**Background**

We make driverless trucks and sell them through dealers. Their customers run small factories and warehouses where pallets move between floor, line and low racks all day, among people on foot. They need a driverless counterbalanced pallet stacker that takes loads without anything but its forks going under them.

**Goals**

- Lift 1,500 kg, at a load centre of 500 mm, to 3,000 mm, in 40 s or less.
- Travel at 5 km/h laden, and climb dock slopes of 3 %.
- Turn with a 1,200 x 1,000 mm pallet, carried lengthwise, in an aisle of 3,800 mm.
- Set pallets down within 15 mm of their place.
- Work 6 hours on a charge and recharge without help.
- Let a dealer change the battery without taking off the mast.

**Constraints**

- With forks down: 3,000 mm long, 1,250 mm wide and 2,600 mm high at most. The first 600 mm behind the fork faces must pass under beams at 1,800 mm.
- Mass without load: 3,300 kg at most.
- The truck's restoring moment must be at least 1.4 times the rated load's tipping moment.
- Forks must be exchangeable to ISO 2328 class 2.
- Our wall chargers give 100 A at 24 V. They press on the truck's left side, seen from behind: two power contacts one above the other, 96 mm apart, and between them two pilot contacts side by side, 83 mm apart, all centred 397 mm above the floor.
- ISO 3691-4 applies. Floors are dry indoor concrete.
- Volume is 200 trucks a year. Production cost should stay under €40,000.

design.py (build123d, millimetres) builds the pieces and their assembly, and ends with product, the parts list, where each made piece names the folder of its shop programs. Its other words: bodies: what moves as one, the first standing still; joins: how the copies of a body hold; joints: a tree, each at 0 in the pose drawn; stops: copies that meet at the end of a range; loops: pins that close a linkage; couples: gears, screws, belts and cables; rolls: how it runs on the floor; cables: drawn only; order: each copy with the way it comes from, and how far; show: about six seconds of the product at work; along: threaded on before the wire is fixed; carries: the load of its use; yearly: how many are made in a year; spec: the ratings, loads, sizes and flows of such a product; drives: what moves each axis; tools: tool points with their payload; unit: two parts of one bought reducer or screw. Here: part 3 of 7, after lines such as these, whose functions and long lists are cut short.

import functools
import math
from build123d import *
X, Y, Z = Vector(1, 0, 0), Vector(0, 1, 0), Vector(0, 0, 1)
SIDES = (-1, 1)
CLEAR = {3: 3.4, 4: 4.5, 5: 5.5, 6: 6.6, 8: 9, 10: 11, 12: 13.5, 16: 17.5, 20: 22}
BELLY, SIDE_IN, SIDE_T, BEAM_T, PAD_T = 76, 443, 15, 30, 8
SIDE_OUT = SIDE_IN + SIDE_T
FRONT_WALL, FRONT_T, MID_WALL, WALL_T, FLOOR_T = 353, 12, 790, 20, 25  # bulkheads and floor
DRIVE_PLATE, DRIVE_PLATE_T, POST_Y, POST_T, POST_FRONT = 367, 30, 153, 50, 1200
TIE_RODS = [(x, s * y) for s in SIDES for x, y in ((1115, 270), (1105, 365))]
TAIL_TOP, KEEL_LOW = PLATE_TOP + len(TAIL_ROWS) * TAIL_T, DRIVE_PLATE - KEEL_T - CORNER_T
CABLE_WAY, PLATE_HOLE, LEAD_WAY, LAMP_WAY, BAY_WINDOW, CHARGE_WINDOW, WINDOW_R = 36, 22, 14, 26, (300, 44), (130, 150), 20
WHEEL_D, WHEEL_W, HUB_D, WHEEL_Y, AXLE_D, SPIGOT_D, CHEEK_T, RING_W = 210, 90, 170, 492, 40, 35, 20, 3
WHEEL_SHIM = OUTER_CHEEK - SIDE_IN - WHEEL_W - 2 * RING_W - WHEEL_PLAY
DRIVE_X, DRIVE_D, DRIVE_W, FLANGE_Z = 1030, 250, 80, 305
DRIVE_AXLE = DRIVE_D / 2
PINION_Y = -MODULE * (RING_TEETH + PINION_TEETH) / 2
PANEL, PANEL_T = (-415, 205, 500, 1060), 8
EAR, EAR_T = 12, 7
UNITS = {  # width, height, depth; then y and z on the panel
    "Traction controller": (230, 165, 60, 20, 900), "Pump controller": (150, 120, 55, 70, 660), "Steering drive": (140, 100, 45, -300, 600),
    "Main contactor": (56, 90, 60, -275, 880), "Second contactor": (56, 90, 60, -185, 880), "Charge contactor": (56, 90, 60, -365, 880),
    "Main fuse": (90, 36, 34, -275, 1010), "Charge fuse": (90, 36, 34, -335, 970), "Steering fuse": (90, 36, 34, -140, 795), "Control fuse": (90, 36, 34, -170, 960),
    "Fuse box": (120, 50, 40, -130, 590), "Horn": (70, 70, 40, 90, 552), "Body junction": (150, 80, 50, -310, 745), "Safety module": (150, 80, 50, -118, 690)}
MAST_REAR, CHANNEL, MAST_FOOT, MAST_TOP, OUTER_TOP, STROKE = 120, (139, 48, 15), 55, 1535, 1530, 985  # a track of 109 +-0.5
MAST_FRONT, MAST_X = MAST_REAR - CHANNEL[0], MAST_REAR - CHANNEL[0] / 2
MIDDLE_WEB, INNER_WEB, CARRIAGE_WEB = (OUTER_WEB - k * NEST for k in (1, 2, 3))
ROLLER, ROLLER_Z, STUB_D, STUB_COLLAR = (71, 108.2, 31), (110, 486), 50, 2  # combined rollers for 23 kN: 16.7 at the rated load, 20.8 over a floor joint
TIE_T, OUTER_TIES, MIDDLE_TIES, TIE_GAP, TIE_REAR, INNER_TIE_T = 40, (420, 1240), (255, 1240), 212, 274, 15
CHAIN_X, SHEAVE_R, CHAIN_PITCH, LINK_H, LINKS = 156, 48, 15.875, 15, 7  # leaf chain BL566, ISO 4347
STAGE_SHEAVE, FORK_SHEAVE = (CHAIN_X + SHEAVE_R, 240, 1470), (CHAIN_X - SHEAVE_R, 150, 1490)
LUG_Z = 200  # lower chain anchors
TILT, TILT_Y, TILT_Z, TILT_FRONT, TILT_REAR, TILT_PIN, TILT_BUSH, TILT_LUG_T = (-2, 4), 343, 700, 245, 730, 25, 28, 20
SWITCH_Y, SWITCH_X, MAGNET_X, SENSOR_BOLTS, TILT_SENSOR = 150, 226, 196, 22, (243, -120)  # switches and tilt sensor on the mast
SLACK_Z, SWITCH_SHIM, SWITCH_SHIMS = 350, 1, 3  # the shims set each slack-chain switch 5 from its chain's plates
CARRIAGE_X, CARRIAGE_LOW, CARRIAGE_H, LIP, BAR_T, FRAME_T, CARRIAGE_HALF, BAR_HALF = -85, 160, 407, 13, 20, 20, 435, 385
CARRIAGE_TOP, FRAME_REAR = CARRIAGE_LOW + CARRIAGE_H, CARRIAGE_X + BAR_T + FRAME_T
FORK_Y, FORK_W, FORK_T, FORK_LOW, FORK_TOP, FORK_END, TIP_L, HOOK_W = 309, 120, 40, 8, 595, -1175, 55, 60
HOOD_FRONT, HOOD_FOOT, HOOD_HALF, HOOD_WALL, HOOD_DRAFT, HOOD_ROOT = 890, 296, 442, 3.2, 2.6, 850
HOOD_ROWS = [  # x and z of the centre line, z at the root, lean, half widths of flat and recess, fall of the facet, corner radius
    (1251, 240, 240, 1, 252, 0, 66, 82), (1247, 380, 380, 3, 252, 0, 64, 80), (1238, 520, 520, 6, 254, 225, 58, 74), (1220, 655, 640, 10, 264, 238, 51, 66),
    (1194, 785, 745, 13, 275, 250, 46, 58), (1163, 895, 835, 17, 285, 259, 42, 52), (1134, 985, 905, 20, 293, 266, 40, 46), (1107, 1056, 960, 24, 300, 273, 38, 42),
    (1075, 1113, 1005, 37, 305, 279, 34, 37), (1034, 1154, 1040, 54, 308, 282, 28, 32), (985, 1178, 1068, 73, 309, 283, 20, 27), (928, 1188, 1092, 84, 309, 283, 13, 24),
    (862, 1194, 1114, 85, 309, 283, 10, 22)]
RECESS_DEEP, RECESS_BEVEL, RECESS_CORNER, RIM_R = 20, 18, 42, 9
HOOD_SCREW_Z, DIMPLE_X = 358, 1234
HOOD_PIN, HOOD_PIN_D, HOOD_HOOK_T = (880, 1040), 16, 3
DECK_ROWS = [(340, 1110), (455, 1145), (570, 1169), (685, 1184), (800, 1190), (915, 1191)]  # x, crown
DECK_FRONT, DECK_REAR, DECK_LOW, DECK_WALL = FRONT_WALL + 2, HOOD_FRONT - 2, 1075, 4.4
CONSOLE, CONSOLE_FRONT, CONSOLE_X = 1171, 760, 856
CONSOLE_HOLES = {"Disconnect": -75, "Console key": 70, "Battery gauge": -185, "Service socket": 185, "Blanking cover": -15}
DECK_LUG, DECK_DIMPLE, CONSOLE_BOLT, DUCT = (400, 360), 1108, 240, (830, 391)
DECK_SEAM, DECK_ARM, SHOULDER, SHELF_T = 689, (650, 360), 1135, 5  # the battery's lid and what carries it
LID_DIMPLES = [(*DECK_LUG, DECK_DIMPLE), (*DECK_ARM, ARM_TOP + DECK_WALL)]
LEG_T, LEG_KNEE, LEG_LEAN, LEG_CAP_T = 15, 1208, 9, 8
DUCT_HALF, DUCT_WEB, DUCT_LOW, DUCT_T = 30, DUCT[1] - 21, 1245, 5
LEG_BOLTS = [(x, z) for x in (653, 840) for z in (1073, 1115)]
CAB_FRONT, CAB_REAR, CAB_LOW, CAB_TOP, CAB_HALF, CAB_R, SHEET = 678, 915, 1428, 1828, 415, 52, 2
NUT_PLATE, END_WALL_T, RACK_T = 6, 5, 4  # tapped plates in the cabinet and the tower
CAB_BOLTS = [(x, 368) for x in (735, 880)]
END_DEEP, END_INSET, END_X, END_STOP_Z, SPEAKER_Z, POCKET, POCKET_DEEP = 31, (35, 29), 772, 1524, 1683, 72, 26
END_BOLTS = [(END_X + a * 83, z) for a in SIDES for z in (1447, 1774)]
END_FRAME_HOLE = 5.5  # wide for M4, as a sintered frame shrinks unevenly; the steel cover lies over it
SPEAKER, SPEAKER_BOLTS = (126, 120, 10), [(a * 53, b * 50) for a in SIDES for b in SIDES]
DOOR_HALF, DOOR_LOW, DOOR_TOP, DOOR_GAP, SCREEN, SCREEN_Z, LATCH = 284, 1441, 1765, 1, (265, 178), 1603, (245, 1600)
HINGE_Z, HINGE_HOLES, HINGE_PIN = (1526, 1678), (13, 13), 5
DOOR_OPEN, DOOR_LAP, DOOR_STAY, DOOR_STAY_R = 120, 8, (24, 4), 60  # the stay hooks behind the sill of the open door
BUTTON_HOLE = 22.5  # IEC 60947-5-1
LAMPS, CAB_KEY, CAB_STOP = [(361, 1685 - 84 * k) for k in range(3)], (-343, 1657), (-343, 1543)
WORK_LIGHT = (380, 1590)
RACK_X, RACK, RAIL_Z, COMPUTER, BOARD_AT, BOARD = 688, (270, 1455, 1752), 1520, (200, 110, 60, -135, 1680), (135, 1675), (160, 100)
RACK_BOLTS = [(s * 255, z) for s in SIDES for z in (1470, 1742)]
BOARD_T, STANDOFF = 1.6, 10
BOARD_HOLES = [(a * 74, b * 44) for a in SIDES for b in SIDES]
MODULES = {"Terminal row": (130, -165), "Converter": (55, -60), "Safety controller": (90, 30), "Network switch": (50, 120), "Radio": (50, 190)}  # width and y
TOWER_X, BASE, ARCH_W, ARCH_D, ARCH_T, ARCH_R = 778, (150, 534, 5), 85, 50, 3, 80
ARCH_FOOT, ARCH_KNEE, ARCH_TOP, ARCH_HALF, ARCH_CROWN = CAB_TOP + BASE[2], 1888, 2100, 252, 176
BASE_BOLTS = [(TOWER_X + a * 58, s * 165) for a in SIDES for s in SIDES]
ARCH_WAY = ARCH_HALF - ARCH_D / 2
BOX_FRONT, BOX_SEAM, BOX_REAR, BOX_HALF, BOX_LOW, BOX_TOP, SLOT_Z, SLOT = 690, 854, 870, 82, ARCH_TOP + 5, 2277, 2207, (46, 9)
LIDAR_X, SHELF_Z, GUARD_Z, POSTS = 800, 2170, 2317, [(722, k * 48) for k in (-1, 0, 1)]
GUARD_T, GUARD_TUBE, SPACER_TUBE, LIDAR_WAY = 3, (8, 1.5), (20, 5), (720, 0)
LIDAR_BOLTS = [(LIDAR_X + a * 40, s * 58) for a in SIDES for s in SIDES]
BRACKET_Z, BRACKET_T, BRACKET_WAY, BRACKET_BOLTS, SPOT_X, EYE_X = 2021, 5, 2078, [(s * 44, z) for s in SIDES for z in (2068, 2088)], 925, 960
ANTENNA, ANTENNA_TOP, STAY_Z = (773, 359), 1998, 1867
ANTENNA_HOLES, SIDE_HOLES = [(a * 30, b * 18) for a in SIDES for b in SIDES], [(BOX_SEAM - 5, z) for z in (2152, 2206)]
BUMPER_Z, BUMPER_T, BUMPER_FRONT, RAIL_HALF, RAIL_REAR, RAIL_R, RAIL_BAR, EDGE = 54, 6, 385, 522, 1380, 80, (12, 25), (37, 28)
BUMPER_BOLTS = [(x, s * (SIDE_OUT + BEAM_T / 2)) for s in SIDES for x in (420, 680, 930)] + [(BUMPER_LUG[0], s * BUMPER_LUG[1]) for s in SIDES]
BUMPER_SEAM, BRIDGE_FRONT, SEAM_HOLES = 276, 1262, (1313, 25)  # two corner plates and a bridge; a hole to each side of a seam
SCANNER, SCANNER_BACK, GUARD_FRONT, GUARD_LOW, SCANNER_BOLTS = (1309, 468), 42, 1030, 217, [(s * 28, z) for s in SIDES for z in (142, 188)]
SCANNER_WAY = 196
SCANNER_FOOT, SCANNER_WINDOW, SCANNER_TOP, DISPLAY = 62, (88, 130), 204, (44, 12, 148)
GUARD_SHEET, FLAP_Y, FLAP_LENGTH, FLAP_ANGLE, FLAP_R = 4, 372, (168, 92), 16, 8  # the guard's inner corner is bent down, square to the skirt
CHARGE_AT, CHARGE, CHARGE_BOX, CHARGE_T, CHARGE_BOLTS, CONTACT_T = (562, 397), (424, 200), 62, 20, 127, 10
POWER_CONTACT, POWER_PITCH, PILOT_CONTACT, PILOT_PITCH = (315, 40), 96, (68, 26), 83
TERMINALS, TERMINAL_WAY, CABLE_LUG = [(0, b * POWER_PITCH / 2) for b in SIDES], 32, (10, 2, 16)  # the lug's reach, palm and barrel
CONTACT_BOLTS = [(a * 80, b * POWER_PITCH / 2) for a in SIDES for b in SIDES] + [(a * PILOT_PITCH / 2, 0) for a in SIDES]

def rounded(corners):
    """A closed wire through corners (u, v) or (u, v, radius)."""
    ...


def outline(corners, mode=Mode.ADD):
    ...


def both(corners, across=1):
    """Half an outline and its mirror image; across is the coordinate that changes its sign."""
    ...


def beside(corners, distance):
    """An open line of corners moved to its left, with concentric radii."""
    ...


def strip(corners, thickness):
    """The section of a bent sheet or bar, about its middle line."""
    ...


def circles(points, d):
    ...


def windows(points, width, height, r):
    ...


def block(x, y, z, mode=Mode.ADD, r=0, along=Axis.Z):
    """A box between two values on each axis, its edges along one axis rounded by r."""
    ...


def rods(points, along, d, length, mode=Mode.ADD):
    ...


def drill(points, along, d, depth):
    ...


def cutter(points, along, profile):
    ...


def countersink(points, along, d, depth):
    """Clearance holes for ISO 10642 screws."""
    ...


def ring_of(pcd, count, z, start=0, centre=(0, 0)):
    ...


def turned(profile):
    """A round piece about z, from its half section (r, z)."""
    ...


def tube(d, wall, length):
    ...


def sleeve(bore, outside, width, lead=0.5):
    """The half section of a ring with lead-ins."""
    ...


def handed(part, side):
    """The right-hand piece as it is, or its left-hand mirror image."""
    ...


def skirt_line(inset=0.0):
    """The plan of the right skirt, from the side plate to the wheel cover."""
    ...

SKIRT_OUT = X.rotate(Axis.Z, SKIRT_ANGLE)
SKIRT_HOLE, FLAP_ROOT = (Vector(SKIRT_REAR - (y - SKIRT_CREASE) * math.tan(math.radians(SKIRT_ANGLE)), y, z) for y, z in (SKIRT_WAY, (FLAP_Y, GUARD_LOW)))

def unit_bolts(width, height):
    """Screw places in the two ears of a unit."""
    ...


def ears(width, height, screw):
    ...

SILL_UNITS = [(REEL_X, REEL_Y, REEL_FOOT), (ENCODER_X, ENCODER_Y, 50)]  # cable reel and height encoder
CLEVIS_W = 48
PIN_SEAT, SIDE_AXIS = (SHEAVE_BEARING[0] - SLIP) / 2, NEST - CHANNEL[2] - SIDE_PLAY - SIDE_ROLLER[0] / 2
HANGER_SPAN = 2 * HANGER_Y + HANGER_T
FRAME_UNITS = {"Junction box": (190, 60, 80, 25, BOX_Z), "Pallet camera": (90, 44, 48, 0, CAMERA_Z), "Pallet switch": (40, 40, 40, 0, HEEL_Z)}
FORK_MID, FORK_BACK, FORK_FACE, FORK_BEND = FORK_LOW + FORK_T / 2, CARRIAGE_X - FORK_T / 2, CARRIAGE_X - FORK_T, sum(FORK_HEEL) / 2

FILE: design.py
# ---------------------------------------------------------------- hood and deck

def dimples(part, points, along, wall, floor, spread):
    """Conical seats for screw heads, formed into a cover; wall gives them as the tool has them."""
    r = floor + wall * (math.hypot(1, spread) - spread)
    cone = turned([(0, 0), (r, 0, 3 + wall), (r + spread * 45, 45), (0, 45)])
    add([Plane(Vector(p) + along * wall, z_dir=-along) * cone for p in points], mode=Mode.SUBTRACT)
    fillet(part.edges(Select.NEW), RIM_R - wall)


@functools.cache
def hood_skin(wall=0.0):
    """The hood as one solid; with a wall, the room inside it, which runs on past both trimmed edges."""
    skin, recess = [], []
    for x, z, root, lean, flat, mouth, fall, r in HOOD_ROWS:
        out = Vector(x - HOOD_ROOT, 0, z - root)
        plane, slant = Plane((x, 0, z), out, out.cross(Y)), 1 / math.cos(math.atan2(out.Z, out.X) - math.radians(lean))
        half = lambda depth: HOOD_HALF - wall - (x - depth * plane.x_dir.X - HOOD_FRONT) * math.tan(math.radians(HOOD_DRAFT))
        inset, tip = wall * slant, math.atan2(fall, half(fall) - flat)
        corner = fall + inset / math.cos(tip) - wall * math.tan(tip)
        skin.append(plane * Face(rounded(both([(-out.length, -half(out.length)), (-corner, -half(corner), r - wall), (-inset, inset * math.tan(tip / 2) - flat, 40 - wall)]))))
        if mouth:
            deep, floor = RECESS_DEEP * slant + inset, mouth - RECESS_BEVEL + wall * 0.41
            rim = floor + 1.5 * RECESS_BEVEL + wall
            recess.append(plane * Face(rounded(both([(-deep, floor, RIM_R + wall), (RECESS_DEEP / 2, rim)]))))
            if len(recess) == 1:
                straight = mouth - RECESS_CORNER
                foot = [Plane.YZ.offset(at) * Face(rounded(both([(h, z), (h, z - h + straight, h - straight)], 0))) for at, h in ((x - deep, floor), (x + RECESS_DEEP / 2, rim))]
    with BuildPart() as part:
        loft(skin)
        with BuildPart(mode=Mode.SUBTRACT) as pocket:
            loft(foot, ruled=True)
            fillet(pocket.faces().sort_by(Axis.X)[0].edges().sort_by(Axis.Z)[:-1], RIM_R + wall)
            loft(recess)
        fillet(part.edges(Select.NEW), RIM_R - wall)
        dimples(part, [(DIMPLE_X, s * POST_Y, HOOD_SCREW_Z) for s in SIDES], -X, wall, 10, 0.45)
        with BuildSketch(Plane.XZ):
            outline([(HOOD_FRONT - 3 * wall, HOOD_FOOT - 9 * wall), (1300, HOOD_FOOT - 2 * wall), (1300, 1300), (HOOD_FRONT - 3 * wall, 1300)])
        extrude(amount=500, both=True, mode=Mode.INTERSECT)
    return part.part


def make_hood():
    with BuildPart() as part:
        add(hood_skin())
        add(hood_skin(HOOD_WALL), mode=Mode.SUBTRACT)
        drill([(DIMPLE_X, s * POST_Y, HOOD_SCREW_Z) for s in SIDES], -X, CLEAR[6], HOOD_WALL)
    return part.part


def make_hood_hook():
    """Bonded inside the hood; its slot slides over a pin and keeps the hood from tipping back."""
    seat, slot = HOOD_PIN[0] - HOOD_FRONT, HOOD_PIN_D / 2 + 1
    with BuildPart() as part:
        with BuildSketch(Plane.XZ):
            outline(both([(seat + slot + 2, slot, 6), (seat - 16, slot, 6), (seat - 26, slot + 7, 2), (seat - 26, 28, 4), (70, 28, 8)]))
        extrude(amount=HOOD_HOOK_T / 2, both=True)
    return part.part


@functools.cache
def deck_skin(wall=0.0):
    """Deck and battery lid as one solid; with a wall, the room under them."""
    sections, low = [], DECK_LOW - 3 * wall
    half = lambda z: HOOD_HALF - wall - (z - DECK_LOW) * math.tan(math.radians(HOOD_DRAFT))
    for x, crown in DECK_ROWS:
        top, edge = crown - wall, crown - 10 - wall * 0.92  # the wall stays even on the sloping shoulders
        sections.append(Plane.YZ.offset(x) * Face(rounded(both([(half(low), low), (half(edge), edge, 22 - wall), (309, top, 40 - wall)], 0))))
    mouth, console = HOOD_ROWS[-1][5], []
    for z, grow in ((CONSOLE - wall, wall * 0.41 - RECESS_BEVEL), (CONSOLE + 1.5 * RECESS_DEEP, RECESS_BEVEL / 2 + wall * 1.41)):
        console.append(Plane.XY.offset(z) * Face(rounded(both([(CONSOLE_FRONT - grow, mouth + grow, 45 + grow), (DECK_ROWS[-1][0] + 10, mouth + grow)]))))
    with BuildPart() as part:
        loft(sections)
        loft(console, ruled=True, mode=Mode.SUBTRACT)
        fillet([edge for edge in part.edges(Select.NEW) if edge.center().X < DECK_ROWS[-1][0] - 1], 12 - wall)
        dimples(part, [(x, s * y, z) for x, y, z in LID_DIMPLES for s in SIDES], -Z, wall, 10, 0.35)
        block((DECK_FRONT - 3 * wall, DECK_REAR + 3 * wall), (-500, 500), (1000, 1300), Mode.INTERSECT)
    return part.part


LID_SPAN, DECK_SPAN = (DECK_FRONT, DECK_SEAM - 1), (DECK_SEAM + 1, DECK_REAR)
LID_HOLES = [((x, s * y), CLEAR[6]) for x, y, z in LID_DIMPLES for s in SIDES]
DECK_HOLES = [((x, s * y), d) for (x, y), d in (((MID_WALL + WALL_T / 2, CONSOLE_BOLT), CLEAR[6]), (DUCT, CABLE_WAY)) for s in SIDES]
DECK_HOLES += [((CONSOLE_X, y), BUTTON_HOLE) for y in CONSOLE_HOLES.values()]


def deck_cover(span, holes):
    with BuildPart() as part:
        add(deck_skin())
        add(deck_skin(DECK_WALL), mode=Mode.SUBTRACT)
        block(span, (-500, 500), (1000, 1300), Mode.INTERSECT)
        for (x, y), d in holes:
            drill([(x, y, DECK_LOW)], Z, d, 150)
    return part.part


def make_battery_lid():
    return deck_cover(LID_SPAN, LID_HOLES)


def make_deck():
    return deck_cover(DECK_SPAN, DECK_HOLES)


def panel_device(head, behind=42):
    """A control for a 22.5 mm hole: the half section of its head on a threaded shank."""
    return turned([(0, -behind), (10.5, -behind), (11, 0.5 - behind), (11, 0), *head])


def make_ring_nut():
    return turned(sleeve(22, 30, 7))


def make_stop_button():
    return panel_device([(15, 0), (15, 8), (11, 10), (11, 20), (20, 20, 1), (20, 34, 3), (15, 34), (15, 33), (12, 33), (12, 34), (0, 34)])


def make_pilot_lamp():
    return panel_device([(15, 0), (15, 4, 1), (13, 4), (12, 7, 2), (0, 8)])


def make_key_switch():
    with BuildPart() as part:
        add(panel_device([(15, 0), (15, 14, 2), (0, 14)]))
        block((-1, 1), (-6, 6), (9, 14), Mode.SUBTRACT)
    return part.part


def make_console_key():
    with BuildPart() as part:
        add(panel_device([(14, 0), (14, 18, 2), (0, 18)]))
        block((-1, 1), (-5, 5), (18, 26))
        block((-3, 3), (-14, 14), (24, 46), r=7, along=Axis.X)
        block((-3, 3), (-5, 5), (38, 42), Mode.SUBTRACT, 1.5, Axis.X)
    return part.part


def make_disconnect():
    with BuildPart() as part:
        block((-23, 23), (-23, 23), (27, 42), r=8)
        fillet(part.edges().group_by(Axis.Z)[-1], 3)
        add(panel_device([(16, 0), (16, 3), (11, 3), (11, 9), (15, 9), (15, 22), (20, 27), (0, 27)], 70))
    return part.part


def make_disconnect_contacts():
    with BuildPart() as part:
        block((-25, 25), (-35, 35), (-91, -50), r=5)
        rods([(0, s * 20, -91) for s in SIDES], -Z, 16, 12)
        drill([(0, 0, -50)], -Z, 22, 22)
    return part.part


def make_console_insert(length):
    """The battery gauge, the flap of the service socket, or the cover of a spare hole."""
    with BuildPart() as part:
        add(panel_device([(0, 0)]))
        block((-22, 22), (-length / 2, length / 2), (0, 4), r=5)
        block((-15, 15), (7 - length / 2, length / 2 - 7), (3, 4), Mode.SUBTRACT, 2)
    return part.part


# ---------------------------------------------------------------- legs and cabinet

LEG_R, LEG_LENGTH, LEG_FRONT, LEG_REAR = 32, 216, 750, 879
LEG_BEND = Axis((0, SIDE_OUT + LEG_T / 2 - LEG_R, LEG_KNEE), X)
LEG_UPPER = Plane((0, SIDE_OUT, LEG_KNEE), X, -Y).location
LEG_UPPER = Plane(Pos(LEG_BEND.position) * Rot(LEG_LEAN, 0, 0) * Pos(-LEG_BEND.position) * LEG_UPPER)  # the inner face above the knee
LEG_CAP_EDGE = math.floor(10 * LEG_UPPER.from_local_coords((0, LEG_LENGTH, 0)).Y) / 10

def make_leg(side):
    with BuildPart() as part:
        with BuildSketch(Plane.XZ.offset(-SIDE_OUT)):
            outline([(LEG_FRONT, LEG_KNEE), (LEG_FRONT, LEG_KNEE - 14, 20), (712, 1140, 40), (625, 1138, 14), (625, 1048, 14), (LEG_REAR, 1048, 14), (LEG_REAR, LEG_KNEE)])
        extrude(amount=-LEG_T)
        revolve(part.faces().sort_by(Axis.Z)[-1], LEG_BEND, LEG_LEAN)
        with BuildSketch(LEG_UPPER):
            outline([(LEG_FRONT, 0), (LEG_FRONT, 20, 100), (755, 128, 110), (707, LEG_LENGTH), (897, LEG_LENGTH), (LEG_REAR, 20, 100), (LEG_REAR, 0)])
        extrude(amount=-LEG_T)
        countersink([(x, SIDE_OUT + LEG_T, z) for x, z in LEG_BOLTS], -Y, 10, LEG_T)
    return handed(part.part, side)


def make_left_leg():
    return make_leg(-1)


def make_right_leg():
    return make_leg(1)


def make_leg_cap():
    with BuildPart() as part:
        with BuildSketch():
            outline([(714, 345, 8), (897, 345, 8), (897, LEG_CAP_EDGE), (714, LEG_CAP_EDGE)])
            circles(CAB_BOLTS, CLEAR[6])
            circles([DUCT], CABLE_WAY)
        extrude(amount=LEG_CAP_T / 2, both=True)
    return part.part


def make_cabinet_foot():
    with BuildPart() as part:
        with BuildSketch():
            edge = CAB_HALF - END_WALL_T - 1
            outline([(714, 345, 8), (897, 345, 8), (897, edge), (DUCT[0] + 20, edge), (DUCT[0] + 20, DUCT[1] - 20, 18), (DUCT[0] - 20, DUCT[1] - 20, 18), (DUCT[0] - 20, edge), (714, edge)])
            circles(CAB_BOLTS, 6)
        extrude(amount=NUT_PLATE / 2, both=True)
    return part.part


def make_duct_cheek():
    """Two cheeks and a web cover the harness on the inside of a leg."""
    with BuildPart() as part:
        with BuildSketch(Plane.YZ):
            outline([(DUCT_WEB, DUCT_LOW), (SIDE_OUT, DUCT_LOW), (SIDE_OUT, CAB_LOW - LEG_CAP_T), (DUCT_WEB, CAB_LOW - LEG_CAP_T)])
        extrude(amount=DUCT_T / 2, both=True)
        split(bisect_by=LEG_UPPER)
    return part.part


def make_duct_web():
    with BuildPart() as part:
        with BuildSketch(Plane.XZ.offset(-DUCT_WEB)):
            outline(both([(DUCT_HALF, DUCT_LOW), (DUCT_HALF, CAB_LOW - LEG_CAP_T)], 0))
        extrude(amount=DUCT_T)
    return part.part


def cabinet_section(rear=0.0, top=0.0, inset=0.0, r=CAB_R):
    return [(CAB_FRONT + inset, CAB_LOW + inset), (CAB_REAR - rear - inset, CAB_LOW + inset, 5 - inset), (CAB_REAR - rear - inset, CAB_TOP - top - inset, r - inset), (CAB_FRONT + inset, CAB_TOP - top - inset)]


ANTENNA_BOLTS = [(ANTENNA[0] + u, s * ANTENNA[1] + v) for s in SIDES for u, v in ANTENNA_HOLES]
ROOF_WAYS = [((TOWER_X, s * ARCH_WAY), CABLE_WAY) for s in SIDES] + [((TOWER_X, 0), BUTTON_HOLE)]
HINGE_BOLTS = [(-DOOR_HALF - DOOR_GAP / 2 + a * HINGE_HOLES[0], z + b * HINGE_HOLES[1]) for a in SIDES for z in HINGE_Z for b in SIDES]
SCREEN_BOLTS = [(a * (SCREEN[0] / 2 - 6), SCREEN_Z + b * (SCREEN[1] / 2 - 6)) for a in SIDES for b in SIDES]
LATCH_BOLTS = [(LATCH[0], LATCH[1] + b * 35) for b in SIDES]
LIGHT_BOLTS = [(s * WORK_LIGHT[0], WORK_LIGHT[1] + b * 20) for s in SIDES for b in SIDES]


def make_cabinet_shell():
    with BuildPart() as part:
        with BuildSketch(Plane.XZ):
            strip([(CAB_FRONT, CAB_LOW + SHEET / 2), *cabinet_section(inset=SHEET / 2)[1:3], (CAB_FRONT, CAB_TOP - SHEET / 2)], SHEET)
        extrude(amount=CAB_HALF, both=True)
        with BuildSketch(Plane.YZ.offset(CAB_REAR)):
            outline(both([(DOOR_HALF + DOOR_GAP, DOOR_LOW - DOOR_GAP, 2), (DOOR_HALF + DOOR_GAP, DOOR_TOP + DOOR_GAP, 2)], 0))
            with Locations(*LAMPS, CAB_KEY, CAB_STOP):
                Circle(BUTTON_HOLE / 2)
            with Locations(*HINGE_BOLTS[:4]):
                Circle(CLEAR[4] / 2)
        extrude(amount=-SHEET, mode=Mode.SUBTRACT)
        drill([(x, s * y, CAB_LOW) for x, y in CAB_BOLTS for s in SIDES], Z, CLEAR[6], SHEET)
        drill([(DUCT[0], s * DUCT[1], CAB_LOW) for s in SIDES], Z, CABLE_WAY, SHEET)
        drill([(*p, CAB_TOP) for p in BASE_BOLTS], -Z, CLEAR[6], SHEET)
        drill([(*p, CAB_TOP) for p in ANTENNA_BOLTS], -Z, CLEAR[4], SHEET)
        for p, d in ROOF_WAYS:
            drill([(*p, CAB_TOP)], -Z, d, SHEET)
    return part.part


def make_cabinet_back():
    with BuildPart() as part:
        with BuildSketch(Plane.YZ):
            outline(both([(CAB_HALF, CAB_LOW + SHEET), (CAB_HALF, CAB_TOP - SHEET)], 0))
            circles(LIGHT_BOLTS, CLEAR[5])
            circles([(s * WORK_LIGHT[0], WORK_LIGHT[1]) for s in SIDES], 12)
        extrude(amount=SHEET)
    return part.part


def make_roof_stiffener():
    with BuildPart() as part:
        with BuildSketch():
            outline(both([(702, 390, 10), (854, 390, 10)]))
            circles(BASE_BOLTS, 6)
            circles(ANTENNA_BOLTS, 4)
            for p, d in ROOF_WAYS:
                circles([p], d)
        extrude(amount=-NUT_PLATE)
    return part.part


def make_end_wall():
    with BuildPart() as part:
        with BuildSketch(Plane.XZ):
            outline(cabinet_section(inset=SHEET))
            windows([(END_X + 10, 1610)], 170, 290, 20)
            circles(END_BOLTS, 4)
        extrude(amount=END_WALL_T / 2, both=True)
    return part.part


def make_end_frame(side):
    with BuildPart() as part:
        face, wall = CAB_HALF + END_DEEP, 3
        near, far = Plane.XZ.offset(-CAB_HALF), Plane.XZ.offset(-face)
        loft([near * Face(rounded(cabinet_section())), far * Face(rounded(cabinet_section(*END_INSET, r=22)))], ruled=True)
        loft([near * Face(rounded(cabinet_section(1.5, 1.5, wall))), far.offset(wall) * Face(rounded(cabinet_section(END_INSET[0] - 2, END_INSET[1] - 2, wall, 25)))], ruled=True, mode=Mode.SUBTRACT)
        rods([(x, CAB_HALF, z) for x, z in END_BOLTS], Y, 11, END_DEEP)
        pocket = lambda h: ((END_X - h, END_X + h), (END_STOP_Z - h, END_STOP_Z + h))
        block(pocket(POCKET / 2 + wall)[0], (face - POCKET_DEEP - wall, face), pocket(POCKET / 2 + wall)[1])
        block(pocket(POCKET / 2)[0], (face - POCKET_DEEP, face), pocket(POCKET / 2)[1], Mode.SUBTRACT)
        block((END_X - 60, END_X + 60), (face - wall, face), (SPEAKER_Z - 57, SPEAKER_Z + 57), Mode.SUBTRACT, 4, Axis.Y)
        drill([(END_X, CAB_HALF, END_STOP_Z)], Y, BUTTON_HOLE, END_DEEP)
        drill([(x, CAB_HALF, z) for x, z in END_BOLTS], Y, END_FRAME_HOLE, END_DEEP)
    return handed(part.part, side)


def make_left_end_frame():
    return make_end_frame(-1)


def make_right_end_frame():
    return make_end_frame(1)


def make_end_cover():
    with BuildPart() as part:
        with BuildSketch(Plane.XZ):
            outline([(END_X - 92, 1437, 3), (END_X + 92, 1437, 3), (END_X + 92, 1784, 3), (END_X - 92, 1784, 3)])
            windows([(END_X, END_STOP_Z)], POCKET, POCKET, 1)
            circles([(END_X, SPEAKER_Z)], 96)
            circles([(END_X + u, SPEAKER_Z + v) for u, v in SPEAKER_BOLTS], CLEAR[4])
            circles(END_BOLTS, CLEAR[4])
        extrude(amount=SHEET / 2, both=True)
    return part.part


def make_square_unit():
    """The speaker on the left end, and the filter fan on the right."""
    with BuildPart() as part:
        block((-SPEAKER[0] / 2, SPEAKER[0] / 2), (-SPEAKER[1] / 2, SPEAKER[1] / 2), (0, SPEAKER[2]), r=3)
        rods([(0, 0, -40)], Z, 92, 40)
        drill([(*p, 0) for p in SPEAKER_BOLTS], Z, CLEAR[4], SPEAKER[2])
        drill([(*p, SPEAKER[2] - 3) for p in SPEAKER_BOLTS], Z, 8.5, 3)
    return part.part


def make_door():
    with BuildPart() as part:
        with BuildSketch(Plane.YZ):
            outline(both([(DOOR_HALF, DOOR_LOW, 2), (DOOR_HALF, DOOR_TOP, 2)], 0))
            windows([(0, SCREEN_Z)], SCREEN[0] - 22, SCREEN[1] - 22, 3)
            circles([LATCH], BUTTON_HOLE)
            circles(SCREEN_BOLTS, CLEAR[3])
            circles(LATCH_BOLTS, CLEAR[3])
            circles(HINGE_BOLTS[4:], CLEAR[4])
        extrude(amount=-SHEET)
    return part.part


def make_door_stop():
    with BuildPart() as part:
        with BuildSketch(Plane.YZ):
            end, lap = 30 - DOOR_HALF, DOOR_LAP
            outline([(end, DOOR_LOW - 7), (DOOR_HALF + 22, DOOR_LOW - 7, 4), (DOOR_HALF + 22, DOOR_TOP + 10, 4), (end, DOOR_TOP + 10),
                     (end, DOOR_TOP - lap), (DOOR_HALF - lap, DOOR_TOP - lap, 4), (DOOR_HALF - lap, DOOR_LOW + lap, 4), (end, DOOR_LOW + lap)])
        extrude(amount=-SHEET)
    return part.part


def make_door_stay():
    """About the hinges' pin, as it stands with the door open."""
    (width, t), catch = DOOR_STAY, -HINGE_PIN - 2 * SHEET
    root, way = (v.rotate(Axis.Z, -DOOR_OPEN) for v in (Vector(-HINGE_PIN - SHEET, DOOR_STAY_R), -X))
    knee = root + way * (DOOR_STAY_R - root.Y) / way.Y
    with BuildPart() as part:
        with BuildSketch():
            strip([(root.X, root.Y), (knee.X, knee.Y, 50), (catch + 2 * t, DOOR_STAY_R)], width)
        extrude(amount=t / 2, both=True)
        with BuildSketch(Plane.XZ.offset(-DOOR_STAY_R)):
            strip([(catch + 2 * t, 0), (catch - t / 2, 0, 1.5 * t), (catch - t / 2, -21)], t)
        extrude(amount=width / 2, both=True)
    return part.part


def make_hinge_leaf(side):
    """The leaf on the cabinet with the pin, -1, or the one on the door."""
    knuckles = [(-9.8, 9.8)] if side > 0 else [(-20, -10), (10, 20)]
    with BuildPart() as part:
        block(sorted((side * 4.8, side * 20)), (-20, 20), (0, 4), r=2)
        for low, high in knuckles:
            rods([(0, low, HINGE_PIN)], Y, 9, high - low)
            block(sorted((side * 2, side * 8)), (low, high), (0, 4))
        rods([(0, -20, HINGE_PIN)], Y, 4.1 if side > 0 else 4, 40, Mode.SUBTRACT if side > 0 else Mode.ADD)
        countersink([(side * HINGE_HOLES[0], b * HINGE_HOLES[1], 4) for b in SIDES], -Z, 4, 4)
    return part.part


def make_screen():
    with BuildPart() as part:
        block((-SCREEN[0] / 2, SCREEN[0] / 2), (-SCREEN[1] / 2, SCREEN[1] / 2), (0, 7), r=2)
        block((12 - SCREEN[0] / 2, SCREEN[0] / 2 - 12), (12 - SCREEN[1] / 2, SCREEN[1] / 2 - 12), (-34, 0), r=3)
        block((17 - SCREEN[0] / 2, SCREEN[0] / 2 - 17), (17 - SCREEN[1] / 2, SCREEN[1] / 2 - 17), (6, 7), Mode.SUBTRACT)
        drill([(y, z - SCREEN_Z, 0) for y, z in SCREEN_BOLTS], Z, 3, 5.5)
    return part.part


def make_screen_glass():
    with BuildPart() as part:
        block((17 - SCREEN[0] / 2, SCREEN[0] / 2 - 17), (17 - SCREEN[1] / 2, SCREEN[1] / 2 - 17), (6, 7))
    return part.part


CAM_FACE = -2 * SHEET - 0.4  # from the door's face


def make_latch_housing():
    with BuildPart() as part:
        block((-13, 13), (-47, 47), (0, 6), r=12)
        rods([(0, 0, CAM_FACE + 0.1)], Z, 22, -CAM_FACE)
        drill([(0, 0, CAM_FACE)], Z, 12.1, 12)
        drill([(0, z - LATCH[1], 0) for y, z in LATCH_BOLTS], Z, 3, 5.5)
    return part.part


def make_latch_handle():
    with BuildPart() as part:
        block((-8, 8), (-38, 34), (6, 11), r=6)
        rods([(0, 0, CAM_FACE)], Z, 12, 6 - CAM_FACE)
        block((-4, 4), (-4, 4), (CAM_FACE - 2.8, CAM_FACE))
        drill([(0, 0, CAM_FACE - 2.8)], Z, 5, 10)
    return part.part


def make_latch_cam():
    with BuildPart() as part:
        with BuildSketch():
            outline(both([(-13, 12, 8), (DOOR_HALF - LATCH[0] + 6, 9, 5)]))
            Rectangle(8.1, 8.1, mode=Mode.SUBTRACT)
        extrude(amount=-3)
    return part.part


def make_work_light():
    with BuildPart() as part:
        block((-16, 16), (-30, 30), (0, 24), r=4)
        with Locations(Pos(0, -8, 42) * Rot(15, 0, 0)):
            for inset, low, high in ((0, -22, 10), (1.5, 10, 12), (0, 12, 22)):  # housing, seam and bezel
                block((inset - 42, 42 - inset), (inset - 40, 40 - inset), (low, high), r=8 - inset)
        drill([(0, b * 20, 0) for b in SIDES], Z, 5, 12)
    return part.part


RAIL_BOLTS = [(s * 236, RAIL_Z) for s in SIDES]
COMPUTER_BOLTS = [(COMPUTER[3] + u, COMPUTER[4] + v) for u, v in unit_bolts(*COMPUTER[:2])]


def make_rack_spacer():
    with BuildPart() as part:
        Cylinder(6, RACK_X - CAB_FRONT - SHEET, align=(Align.CENTER, Align.CENTER, Align.MIN))
        drill([(0, 0, 0)], Z, 5, RACK_X - CAB_FRONT - SHEET)
    return part.part


def make_rack_plate():
    with BuildPart() as part:
        with BuildSketch(Plane.YZ):
            outline(both([(RACK[0], RACK[1], 5), (RACK[0], RACK[2], 5)], 0))
            circles(RACK_BOLTS, CLEAR[5])
            circles(RAIL_BOLTS + COMPUTER_BOLTS, 4)
            circles([(BOARD_AT[0] + u, BOARD_AT[1] + v) for u, v in BOARD_HOLES], 4.2)
        extrude(amount=RACK_T)
    return part.part


def make_din_rail():  # EN 60715, 35 x 7.5
    with BuildPart() as part:
        with BuildSketch(Plane.YZ):
            strip(both([(17.5, 7), (13, 7), (13, 0.5)], 0), 1)
        extrude(amount=245, both=True)
        drill([(y, 0, 0) for y, z in RAIL_BOLTS], Z, CLEAR[4], 1)
    return part.part


def make_module(name):
    width, depth = MODULES[name][0], 45 if name == "Terminal row" else 95
    with BuildPart() as part:
        with BuildSketch(Plane.YZ):
            outline(both([(17.5, 7.5), (17.5, 6.5), (16.9, 6.5), (19, 3), (48, 3), (48, depth - 22), (28, depth - 22), (28, depth)], 0))
        extrude(amount=width / 2, both=True)
    return part.part


def make_computer():
    width, height, depth = COMPUTER[:3]
    with BuildPart() as part:
        ears(width, height, 4)
        block((-width / 2, width / 2), (-height / 2, height / 2), (EAR_T, depth))
        with Locations((0, 0, depth)):
            with GridLocations(12, 0, 16, 1):
                Box(7, height, 24, mode=Mode.SUBTRACT)
    return part.part


def make_standoff():
    return turned([(1.5, 0), (2.1, 0), (2.1, 10), (1.5, 10)])


def make_io_board():
    with BuildPart() as part:
        with BuildSketch():
            Rectangle(*BOARD)
            circles(BOARD_HOLES, 3.2)
        extrude(amount=BOARD_T)
    return part.part


# ---------------------------------------------------------------- tower

ARCH_LINE = both([(ARCH_HALF, ARCH_FOOT), (ARCH_HALF, ARCH_KNEE, ARCH_R), (ARCH_CROWN, ARCH_TOP, ARCH_R)], 0)  # its outside
CROWN_Z = ARCH_TOP - ARCH_D / 2


def make_tower_base():
    with BuildPart() as part:
        with BuildSketch():
            outline(both([(TOWER_X - BASE[0] / 2, BASE[1] / 2, 6), (TOWER_X + BASE[0] / 2, BASE[1] / 2, 6)]))
            for p, d in ROOF_WAYS:
                circles([p], d)
        extrude(amount=BASE[2])
        countersink([(*p, BASE[2]) for p in BASE_BOLTS], -Z, 6, BASE[2])
    return part.part


def make_arch_cheek():
    with BuildPart() as part:
        with BuildSketch(Plane.YZ):
            outline(ARCH_LINE + beside(ARCH_LINE, ARCH_D)[::-1])
            circles([(0, CROWN_Z)], LAMP_WAY)
        extrude(amount=ARCH_T / 2, both=True)
    return part.part


def make_arch_back():
    with BuildPart() as part:
        with BuildSketch(Plane.YZ):
            strip(beside(ARCH_LINE, ARCH_T / 2), ARCH_T)
        extrude(amount=ARCH_W / 2 - ARCH_T, both=True)
        drill([(0, 0, ARCH_TOP)], -Z, CABLE_WAY, ARCH_T)
        for side in SIDES:
            drill([(ANTENNA[0] - TOWER_X, side * ARCH_HALF, STAY_Z - 5)], -side * Y, LEAD_WAY, ARCH_T)
    return part.part


def make_arch_soffit():
    with BuildPart() as part:
        with BuildSketch(Plane.YZ):
            strip(beside(ARCH_LINE, ARCH_D - ARCH_T / 2), ARCH_T)
        extrude(amount=ARCH_W / 2 - ARCH_T, both=True)
    return part.part


def make_box_floor():
    with BuildPart() as part:
        with BuildSketch():
            outline(both([(BOX_FRONT - 9, BOX_HALF + 6, 4), (BOX_REAR - SHEET, BOX_HALF + 6, 12)]))
            circles([(TOWER_X, 0)], CABLE_WAY)
        extrude(amount=BOX_LOW - ARCH_TOP)
    return part.part


END_SLOTS = [(32 * (k - 1.5), SLOT_Z) for k in range(4)]


def make_box_back():
    with BuildPart() as part:
        with BuildSketch(Plane.XY.offset(BOX_LOW)):
            strip(both([(BOX_SEAM, BOX_HALF - SHEET / 2), (BOX_REAR - SHEET / 2, BOX_HALF - SHEET / 2, 7)]), SHEET)
        extrude(amount=BOX_TOP - BOX_LOW)
        with BuildSketch(Plane.YZ.offset(BOX_REAR)):
            outline(both([(62, BOX_LOW), (62, 2056, 4)], 0))
            circles(BRACKET_BOLTS, CLEAR[4])
            circles([(0, BRACKET_WAY)], LAMP_WAY)
        extrude(amount=-SHEET)
        with BuildSketch(Plane.YZ.offset(BOX_REAR)):
            with Locations(*END_SLOTS):
                SlotOverall(*SLOT, rotation=90)
        extrude(amount=-SHEET, mode=Mode.SUBTRACT)
    return part.part


def make_lamp_pad():
    with BuildPart() as part:
        with BuildSketch(Plane.YZ):
            outline(both([(56, BRACKET_WAY - 20, 4), (56, BRACKET_WAY + 20, 4)], 0))
            circles(BRACKET_BOLTS, 4)
            circles([(0, BRACKET_WAY)], LAMP_WAY)
        extrude(amount=-NUT_PLATE)
    return part.part


def make_box_side():
    with BuildPart() as part:
        with BuildSketch(Plane.XZ):
            outline([(BOX_FRONT, BOX_LOW), (BOX_SEAM, BOX_LOW), (BOX_SEAM, BOX_TOP), (BOX_FRONT, BOX_TOP)])
            with Locations(*[(712 + 30 * k, SLOT_Z) for k in range(5)]):
                SlotOverall(*SLOT, rotation=107, mode=Mode.SUBTRACT)
            circles(SIDE_HOLES, CLEAR[3])
        extrude(amount=SHEET / 2, both=True)
    return part.part


def make_box_front():
    with BuildPart() as part:
        with BuildSketch(Plane.YZ):
            outline(both([(BOX_HALF - SHEET, BOX_LOW), (BOX_HALF - SHEET, BOX_TOP)], 0))
            with Locations(*END_SLOTS):
                SlotOverall(*SLOT, rotation=90, mode=Mode.SUBTRACT)
        extrude(amount=SHEET)
    return part.part


def make_lidar_shelf():
    with BuildPart() as part:
        with BuildSketch():
            outline(both([(BOX_FRONT + SHEET, BOX_HALF - SHEET), (BOX_REAR - SHEET, BOX_HALF - SHEET, 8)]))
            circles(LIDAR_BOLTS, 5)
            circles([LIDAR_WAY], CABLE_WAY)
            circles([(TOWER_X, 0)], CABLE_WAY + 14)  # to reach the grommet below
        extrude(amount=-NUT_PLATE)
    return part.part


def make_box_lid():
    with BuildPart() as part:
        with BuildSketch():
            outline(both([(BOX_FRONT + SHEET, BOX_HALF - SHEET), (742, BOX_HALF - SHEET)]))
            circles(POSTS, 4)
        extrude(amount=-NUT_PLATE)
    return part.part


def make_guard_post():
    return tube(*GUARD_TUBE, GUARD_Z - BOX_TOP)


def make_lidar_guard():
    with BuildPart() as part:
        with BuildSketch():
            outline(both([(708, 58, 6), (852, 58, 20)]))
            circles(POSTS, CLEAR[4])
        extrude(amount=GUARD_T)
    return part.part


LIDAR_H = BOX_TOP + 4 - SHELF_Z


def make_lidar():
    with BuildPart() as part:
        block((-50, 50), (-68, 68), (0, 6), r=6)
        block((-50, 50), (-46, 46), (6, LIDAR_H - 12), r=12)
        rods([(0, 0, LIDAR_H - 12)], Z, 86, 12)
        drill([(x - LIDAR_X, y, 0) for x, y in LIDAR_BOLTS], Z, CLEAR[5], 6)
    return part.part


def make_lidar_window():
    return turned([(0, LIDAR_H), (35, LIDAR_H), (37, LIDAR_H + 34, 2), (0, LIDAR_H + 34)])


def make_lamp_bracket():
    with BuildPart() as part:
        with BuildSketch(Plane.XZ):
            middle = BRACKET_T / 2
            strip([(BOX_REAR + middle, 2099), (BOX_REAR + middle, BRACKET_Z + middle, 7.5), (EYE_X + 16, BRACKET_Z + middle)], BRACKET_T)
        extrude(amount=62, both=True)
        block((BOX_REAR, BOX_REAR + 22), (-24, 24), (BRACKET_Z, 2058), Mode.SUBTRACT)
        with BuildSketch(Plane.XY.offset(BRACKET_Z)):
            for side in SIDES:
                outline([(905, side * 62), (EYE_X + 16, side * 62), (EYE_X + 16, side * 30), (940, side * 30)])
        extrude(amount=BRACKET_T, mode=Mode.SUBTRACT)
        drill([(BOX_REAR, 0, BRACKET_WAY)], X, LAMP_WAY, BRACKET_T)
        drill([(BOX_REAR, y, z) for y, z in BRACKET_BOLTS], X, CLEAR[4], BRACKET_T)
        drill([(x, s * 12, BRACKET_Z) for x in (SPOT_X, EYE_X) for s in SIDES], Z, CLEAR[5], BRACKET_T)
    return part.part


def make_spotlight():
    with BuildPart() as part:
        with BuildSketch(Plane((22, 0, 76), Y, Vector(1, 0, 0).rotate(Axis.Y, 20))):
            Ellipse(72, 40)
        extrude(amount=88)
        fillet(part.edges().filter_by(GeomType.ELLIPSE), 3)
        block((-9, 9), (-20, 20), (0, 30), r=3)
        block((-2, 26), (-8, 8), (22, 50))
        drill([(0, s * 12, 0) for s in SIDES], Z, 5, 12)
    return part.part


def make_rear_camera():
    with BuildPart() as part:
        block((-12, 12), (-24, 24), (-22, 0), r=3)
        with Locations(Pos(22, 0, -42) * Rot(0, 35, 0)):
            block((-26, 26), (-46, 46), (-17, 17), r=5, along=Axis.X)
            block((-38, 10), (-50, 50), (-10, 21), r=3, along=Axis.X)
            for x in (-24, -8):  # cooling grooves
                block((x, x + 5), (-44, 44), (18, 22), Mode.SUBTRACT)
            rods([(0, -55, 5)], Y, 15, 110)  # the heads of its tilting screws
        drill([(0, s * 12, 0) for s in SIDES], -Z, 5, 12)
    return part.part


def make_beacon():
    return panel_device([(48, 0), (48, 63), (0, 63)], 28)


def make_beacon_dome():
    return turned([(0, 63), (47.5, 63), (47.5, 147, 47), (0, 147)])


def make_antenna():
    with BuildPart() as part:
        block((-40, 40), (-28, 28), (0, 3), r=6)
        add(turned([(0, 3), (6.5, 3), (5.5, 58), (5, 58), (4.5, ANTENNA_TOP - CAB_TOP, 2), (0, ANTENNA_TOP - CAB_TOP)]))
        countersink([(*p, 3) for p in ANTENNA_HOLES], -Z, 4, 3)
    return part.part


# ---------------------------------------------------------------- bumper, scanners and charging plate

RAIL_LINE = both([(BUMPER_FRONT, RAIL_HALF), (RAIL_REAR, RAIL_HALF, RAIL_R)])


def make_bumper_plate():
    """Carries a scanner, and runs forward along one side."""
    with BuildPart() as part:
        with BuildSketch():
            outline([(RAIL_REAR, BUMPER_SEAM), (1250, BUMPER_SEAM, 10), (1232, 262, 10), (1192, 262, 10), (1186, 305, 10), (1240, 320, 10), (1200, 440, 40), (1120, 482, 40), (1000, 482, 10), (975, 460, 10),
                     (BUMPER_FRONT - 30, 460, 4), (BUMPER_FRONT - 30, 500, 4), (BUMPER_FRONT, RAIL_HALF, 4), (RAIL_REAR, RAIL_HALF, RAIL_R)])
            circles([p for p in BUMPER_BOLTS if p[1] > 0] + [(SEAM_HOLES[0], BUMPER_SEAM + SEAM_HOLES[1])], CLEAR[8])
        extrude(amount=BUMPER_T / 2, both=True)
    return part.part


def make_bumper_bridge():
    with BuildPart() as part:
        with BuildSketch():
            outline(both([(BRIDGE_FRONT, BUMPER_SEAM, 2), (RAIL_REAR, BUMPER_SEAM)]))
            circles([(SEAM_HOLES[0], s * (BUMPER_SEAM - SEAM_HOLES[1])) for s in SIDES], CLEAR[8])
        extrude(amount=BUMPER_T)
    return part.part


def make_bumper_rail():
    with BuildPart() as part:
        with BuildSketch():
            strip(RAIL_LINE, RAIL_BAR[0])
        extrude(amount=-RAIL_BAR[1])
    return part.part


def make_safety_edge():
    with BuildPart() as part:
        with BuildLine():
            FilletPolyline([c[:2] for c in RAIL_LINE], radius=RAIL_R)
        with BuildSketch(Plane((BUMPER_FRONT, RAIL_HALF + RAIL_BAR[0] / 2, 0), Y, X)):
            outline([(0, 0), (EDGE[0], 0, 12), (EDGE[0], -EDGE[1], 12), (0, -EDGE[1])])
            windows([(EDGE[0] / 2 + 2, -EDGE[1] / 2)], 20, 16, 7)
        sweep()
    return part.part


def make_bumper_spacer():
    return tube(*SPACER_TUBE, BELLY - BUMPER_Z - BUMPER_T)


def make_scanner_post():
    with BuildPart() as part:
        with BuildSketch(Plane.YZ.offset(-SCANNER_BACK)):
            outline(both([(48, BUMPER_Z + BUMPER_T), (36, GUARD_LOW - 1, 3)], 0))
            circles(SCANNER_BOLTS, CLEAR[5])
            circles([(0, SCANNER_WAY)], 18)
        extrude(amount=-BUMPER_T)
    return part.part


def scanner_guard(side):
    """Welded to the skirt; the scanner's post props it if it is stepped on."""
    bend, (along, down) = Axis(FLAP_ROOT - Z * FLAP_R, SKIRT_OUT), FLAP_LENGTH
    flap = Plane(Pos(bend.position) * Location((0, 0, 0), SKIRT_OUT, FLAP_ANGLE) * Pos(-bend.position) * Plane(FLAP_ROOT, SKIRT_OUT, Z).location)
    tip = FLAP_ROOT + SKIRT_OUT * along
    with BuildPart() as part:
        with BuildSketch(Plane.XY.offset(GUARD_LOW)):
            outline([(GUARD_FRONT, 512, 10), (tip.X, 520, 70), (tip.X, tip.Y), (FLAP_ROOT.X, FLAP_ROOT.Y), skirt_line()[1], (GUARD_FRONT, SIDE_OUT)])
        extrude(amount=GUARD_SHEET)
        revolve(min(part.faces(), key=lambda face: (face.center() - (FLAP_ROOT + tip) / 2).length), bend, FLAP_ANGLE)
        with BuildSketch(flap):
            outline([(0, 0), (along, 0), (along, -8), (70, -32, 110), (32, -down, 5), (0, -down)])
        extrude(amount=GUARD_SHEET)
    return handed(part.part, side)


def make_scanner_guard():
    return scanner_guard(-1)


def make_right_scanner_guard():
    return scanner_guard(1)


def make_scanner():
    """It hangs head down: housing with display and plug recess, window, and the cap with its screw pockets."""
    with BuildPart() as part:
        (low, high), (width, height, level) = SCANNER_WINDOW, DISPLAY
        block((-SCANNER_BACK, 42), (-43, 43), (high, SCANNER_TOP))
        chamfer(part.edges().filter_by(Axis.Z).group_by(Axis.X)[-1], 6)
        block((-SCANNER_BACK, 36), (-41, 41), (SCANNER_TOP, SCANNER_TOP + 8), r=3)
        block((10, 36), (-20, 20), (SCANNER_TOP, SCANNER_TOP + 8), Mode.SUBTRACT)
        block((-SCANNER_BACK, -33), (-30, 30), (SCANNER_FOOT, high))
        rods([(0, 0, SCANNER_FOOT)], Z, 80, low - SCANNER_FOOT)
        drill(ring_of(80, 4, SCANNER_FOOT, 45), Z, 14, low - SCANNER_FOOT - 6)
        block((39, 42), (-width / 2, width / 2), (level - height / 2, level + height / 2), Mode.SUBTRACT)
        block((39, 42), (-width / 2, width / 2), (level + 14, level + 18), Mode.SUBTRACT)
        drill([(-SCANNER_BACK, y, z) for y, z in SCANNER_BOLTS], X, 5, 10)
    return part.part


def make_scanner_display():
    with BuildPart() as part:
        width, height, level = DISPLAY
        block((39, 41), (-width / 2, width / 2), (level - height / 2, level + height / 2))
    return part.part


def make_scanner_window():
    low, high = SCANNER_WINDOW
    return turned([(0, low), (28, low), (26, low + 8), (22, low + 8), (22, low + 11), (24, low + 11), (29, high), (0, high)])


def make_charging_box():
    with BuildPart() as part:
        (length, height), face = CHARGE, CHARGE_BOX - SHEET / 2
        with BuildSketch(Plane.XZ):
            strip(both([(length / 2 - SHEET / 2, 0), (length / 2 - SHEET / 2, face, 3)], 0), SHEET)
        extrude(amount=height / 2 - 4.5, both=True)
        with BuildSketch(Plane.YZ):
            strip(both([(height / 2 - SHEET / 2, 0), (height / 2 - SHEET / 2, face, 3)], 0), SHEET)
        extrude(amount=length / 2 - 4.5, both=True)
        for side in SIDES:
            block((-length / 2, length / 2), sorted((side * height / 2, side * (height / 2 - SHEET))), (0, CHARGE_BOX - 6))
            block(sorted((side * length / 2, side * (length / 2 - SHEET))), (SHEET + 0.4 - height / 2, height / 2 - SHEET - 0.4), (0, CHARGE_BOX - 6))
        with BuildSketch(Plane.XY.offset(CHARGE_BOX)):  # a window for the leads, and two tongues that the plate clamps
            outline(both([(150, -70, 10), (150, -16, 5), (CHARGE_BOLTS - 16, -16, 8), (CHARGE_BOLTS - 16, 16, 8), (150, 16, 5), (150, 70, 10)], 0))
        extrude(amount=-SHEET, mode=Mode.SUBTRACT)
        drill([(a * CHARGE_BOLTS, 0, CHARGE_BOX) for a in SIDES], -Z, CLEAR[8], SHEET)
    return part.part


CHARGE_BEVEL, CHARGE_SEAT, CONTACT_R = (24, 24 * math.tan(math.radians(30))), 28, 3
CONTACT_SEATS = [((0, s * POWER_PITCH / 2), POWER_CONTACT) for s in SIDES] + [((s * PILOT_PITCH / 2, 0), PILOT_CONTACT) for s in SIDES]


def make_charging_plate():
    with BuildPart() as part:
        for z, inset in ((0, 0), (CHARGE_T - CHARGE_BEVEL[1], 0), (CHARGE_T, CHARGE_BEVEL[0])):
            with BuildSketch(Plane.XY.offset(z)):
                Rectangle(*(v - 2 * inset for v in CHARGE))
        loft(ruled=True)
        with BuildSketch(Plane.XY.offset(CHARGE_T)):
            for at, size in CONTACT_SEATS:
                with Locations(at):
                    RectangleRounded(size[0] + 0.4, size[1] + 0.4, CONTACT_R)
        extrude(amount=-CONTACT_T, mode=Mode.SUBTRACT)
        drill([(*p, 0) for p in CONTACT_BOLTS], Z, CLEAR[5], CHARGE_T)
        drill([(*p, 0) for p in TERMINALS], Z, TERMINAL_WAY, CHARGE_T)  # the lugs lie on the copper itself
        drill([(a * CHARGE_BOLTS, 0, 0) for a in SIDES], Z, CLEAR[8], CHARGE_T)
        drill([(a * CHARGE_BOLTS, 0, CHARGE_T) for a in SIDES], -Z, CHARGE_SEAT, CONTACT_T)
    return part.part


def contact(size, bolts):
    with BuildPart() as part:
        with BuildSketch():
            RectangleRounded(*size, CONTACT_R)
        extrude(amount=CONTACT_T)
        cutter([(x, 0, 0) for x in bolts], Z, [(0, 0), (2.5, 0), (2.5, 6.3), (2.1, 6.3), (2.1, 7.5), (0, 8.76)])  # M5
    return part.part


def make_power_contact():
    return contact(POWER_CONTACT, sorted({x for x, y in CONTACT_BOLTS[:4] + TERMINALS}))


def make_pilot_contact():
    return contact(PILOT_CONTACT, [0])


def make_cable_lug():
    reach, palm, barrel = CABLE_LUG
    with BuildPart() as part:
        rods([(0, 0, 0)], Z, 12, palm)
        block((0, reach), (-4, 4), (0, palm))
        rods([(reach, 0, 0)], Z, 9.5, barrel)
        drill([(0, 0, 0)], Z, 5.3, palm)
    return part.part


def make_charging_spacer():
    return tube(*SPACER_TUBE, CHARGE_BOX - SHEET)


# ---------------------------------------------------------------- where each copy stands

def at(point, z=Z, x=None):
    """A place whose z axis points along z."""
    return Plane(Vector(point), x or (Y if abs(z.X) > 0.5 else X), z).location


def pair(x, y, z):
    return [Pos(x, s * y, z) for s in SIDES]


def outward(x, y, z):
    return [at((x, s * y, z), s * Y) for s in SIDES]


def flipped(x, y, z):
    """A flat piece, turned over for the left side."""
    return [Pos(x, -y, z) * Rot(180, 0, 0), Pos(x, y, z)]


def spun(x, y, z, angle=0):
    return [Pos(x, -y, z) * Rot(0, 0, 180 - angle), Pos(x, y, z) * Rot(0, 0, angle)]


def on(places, points, z=Z):
    return [place * at(p, z) for place in places for p in points]


def facing_rear(x, points):
    return [at((x, *p), X) for p in points]


HERE, HUB_IN = [Location()], SIDE_IN + WHEEL_SHIM + RING_W
DRIVE, DRIVE_HUB, STEER = Pos(DRIVE_X, 0, 0), at((DRIVE_X, 0, DRIVE_AXLE), Y), Pos(DRIVE_X, PINION_Y, 0)
MESH = STEER * Pos(0, 0, FLANGE_Z) * Rot(0, 0, 90)  # a tooth toward the ring

PANEL_UNITS = {name: at((MID_WALL + WALL_T + PANEL_T, *size[3:]), X) for name, size in UNITS.items()}
ON_FRAME = {name: at((FRAME_REAR, *size[3:]), -X if name == "Pallet switch" else X) for name, size in FRAME_UNITS.items()}
SHEAVES = [(x, s, y, z) for x, y, z in (STAGE_SHEAVE, FORK_SHEAVE) for s in SIDES]
SHEAVE_PINS = [at((x, s * (y - HANGER_SPAN / 2), z), s * Y, -Z) for x, s, y, z in SHEAVES]
ANCHORS = [(x, s * y, z) for x, y, z in ((CHAIN_X + 2 * SHEAVE_R, STAGE_SHEAVE[1], OUTER_TIES[1] + TIE_T), (CHAIN_X, STAGE_SHEAVE[1], LUG_Z + TIE_T),
                                         (CHAIN_X, FORK_SHEAVE[1], MIDDLE_TIES[1] + TIE_T), (CHAIN_X - 2 * SHEAVE_R, FORK_SHEAVE[1], LUG_Z + TIE_T)) for s in SIDES]
ROLLERS = [p for web in (MIDDLE_WEB, INNER_WEB, CARRIAGE_WEB) for z in ROLLER_Z for p in outward(MAST_X, web, z)]
SIDE_ROLLERS = on(ROLLERS, [(0, 0, SIDE_AXIS)], X)
HINGES = [at((CAB_REAR, -DOOR_HALF - DOOR_GAP / 2, z), X) for z in HINGE_Z]
CLEVIS_PINS = [p for x in (TILT_REAR, TILT_FRONT) for p in outward(x, TILT_Y - CLEVIS_W / 2 - 0.1, TILT_Z)]
TILT_RAMS = [at((TILT_REAR, s * TILT_Y, TILT_Z), -X, Z) for s in SIDES]
REEDS = [Pos(SWITCH_X, SWITCH_Y, OUTER_TIES[0] + TIE_T), at((SWITCH_X, SWITCH_Y, OUTER_TIES[1]), -Z), Pos(MAGNET_X, SWITCH_Y, MIDDLE_TIES[0] + TIE_T)]
SLACK_Y = CARRIAGE_WEB - FRAME_T - SWITCH_SHIMS * SWITCH_SHIM
SLACK_SWITCHES = [at((CHAIN_X - 2 * SHEAVE_R, s * SLACK_Y, SLACK_Z), -s * Y, Z) for s in SIDES]
ON_TIE = [Pos(*TILT_SENSOR, OUTER_TIES[0] + TIE_T)]
ROD_SEATS = [Pos(*p, TAIL_TOP) for p in TIE_RODS] + [at((*p, KEEL_LOW), -Z) for p in TIE_RODS]
ON_SILL = [Pos(x, y, MAST_FOOT) * Rot(0, 0, 90) for x, y, width in SILL_UNITS]
HOOD_SEATS = facing_rear(DIMPLE_X, [(s * POST_Y, HOOD_SCREW_Z) for s in SIDES])
DECK_SEATS = pair(MID_WALL + WALL_T / 2, CONSOLE_BOLT, CONSOLE) + [place for dimple in LID_DIMPLES for place in pair(*dimple)]
TIPS = [at((FORK_END, s * FORK_Y, FORK_MID), -X, -s * Y) for s in SIDES]
END_FACE = CAB_HALF + END_DEEP
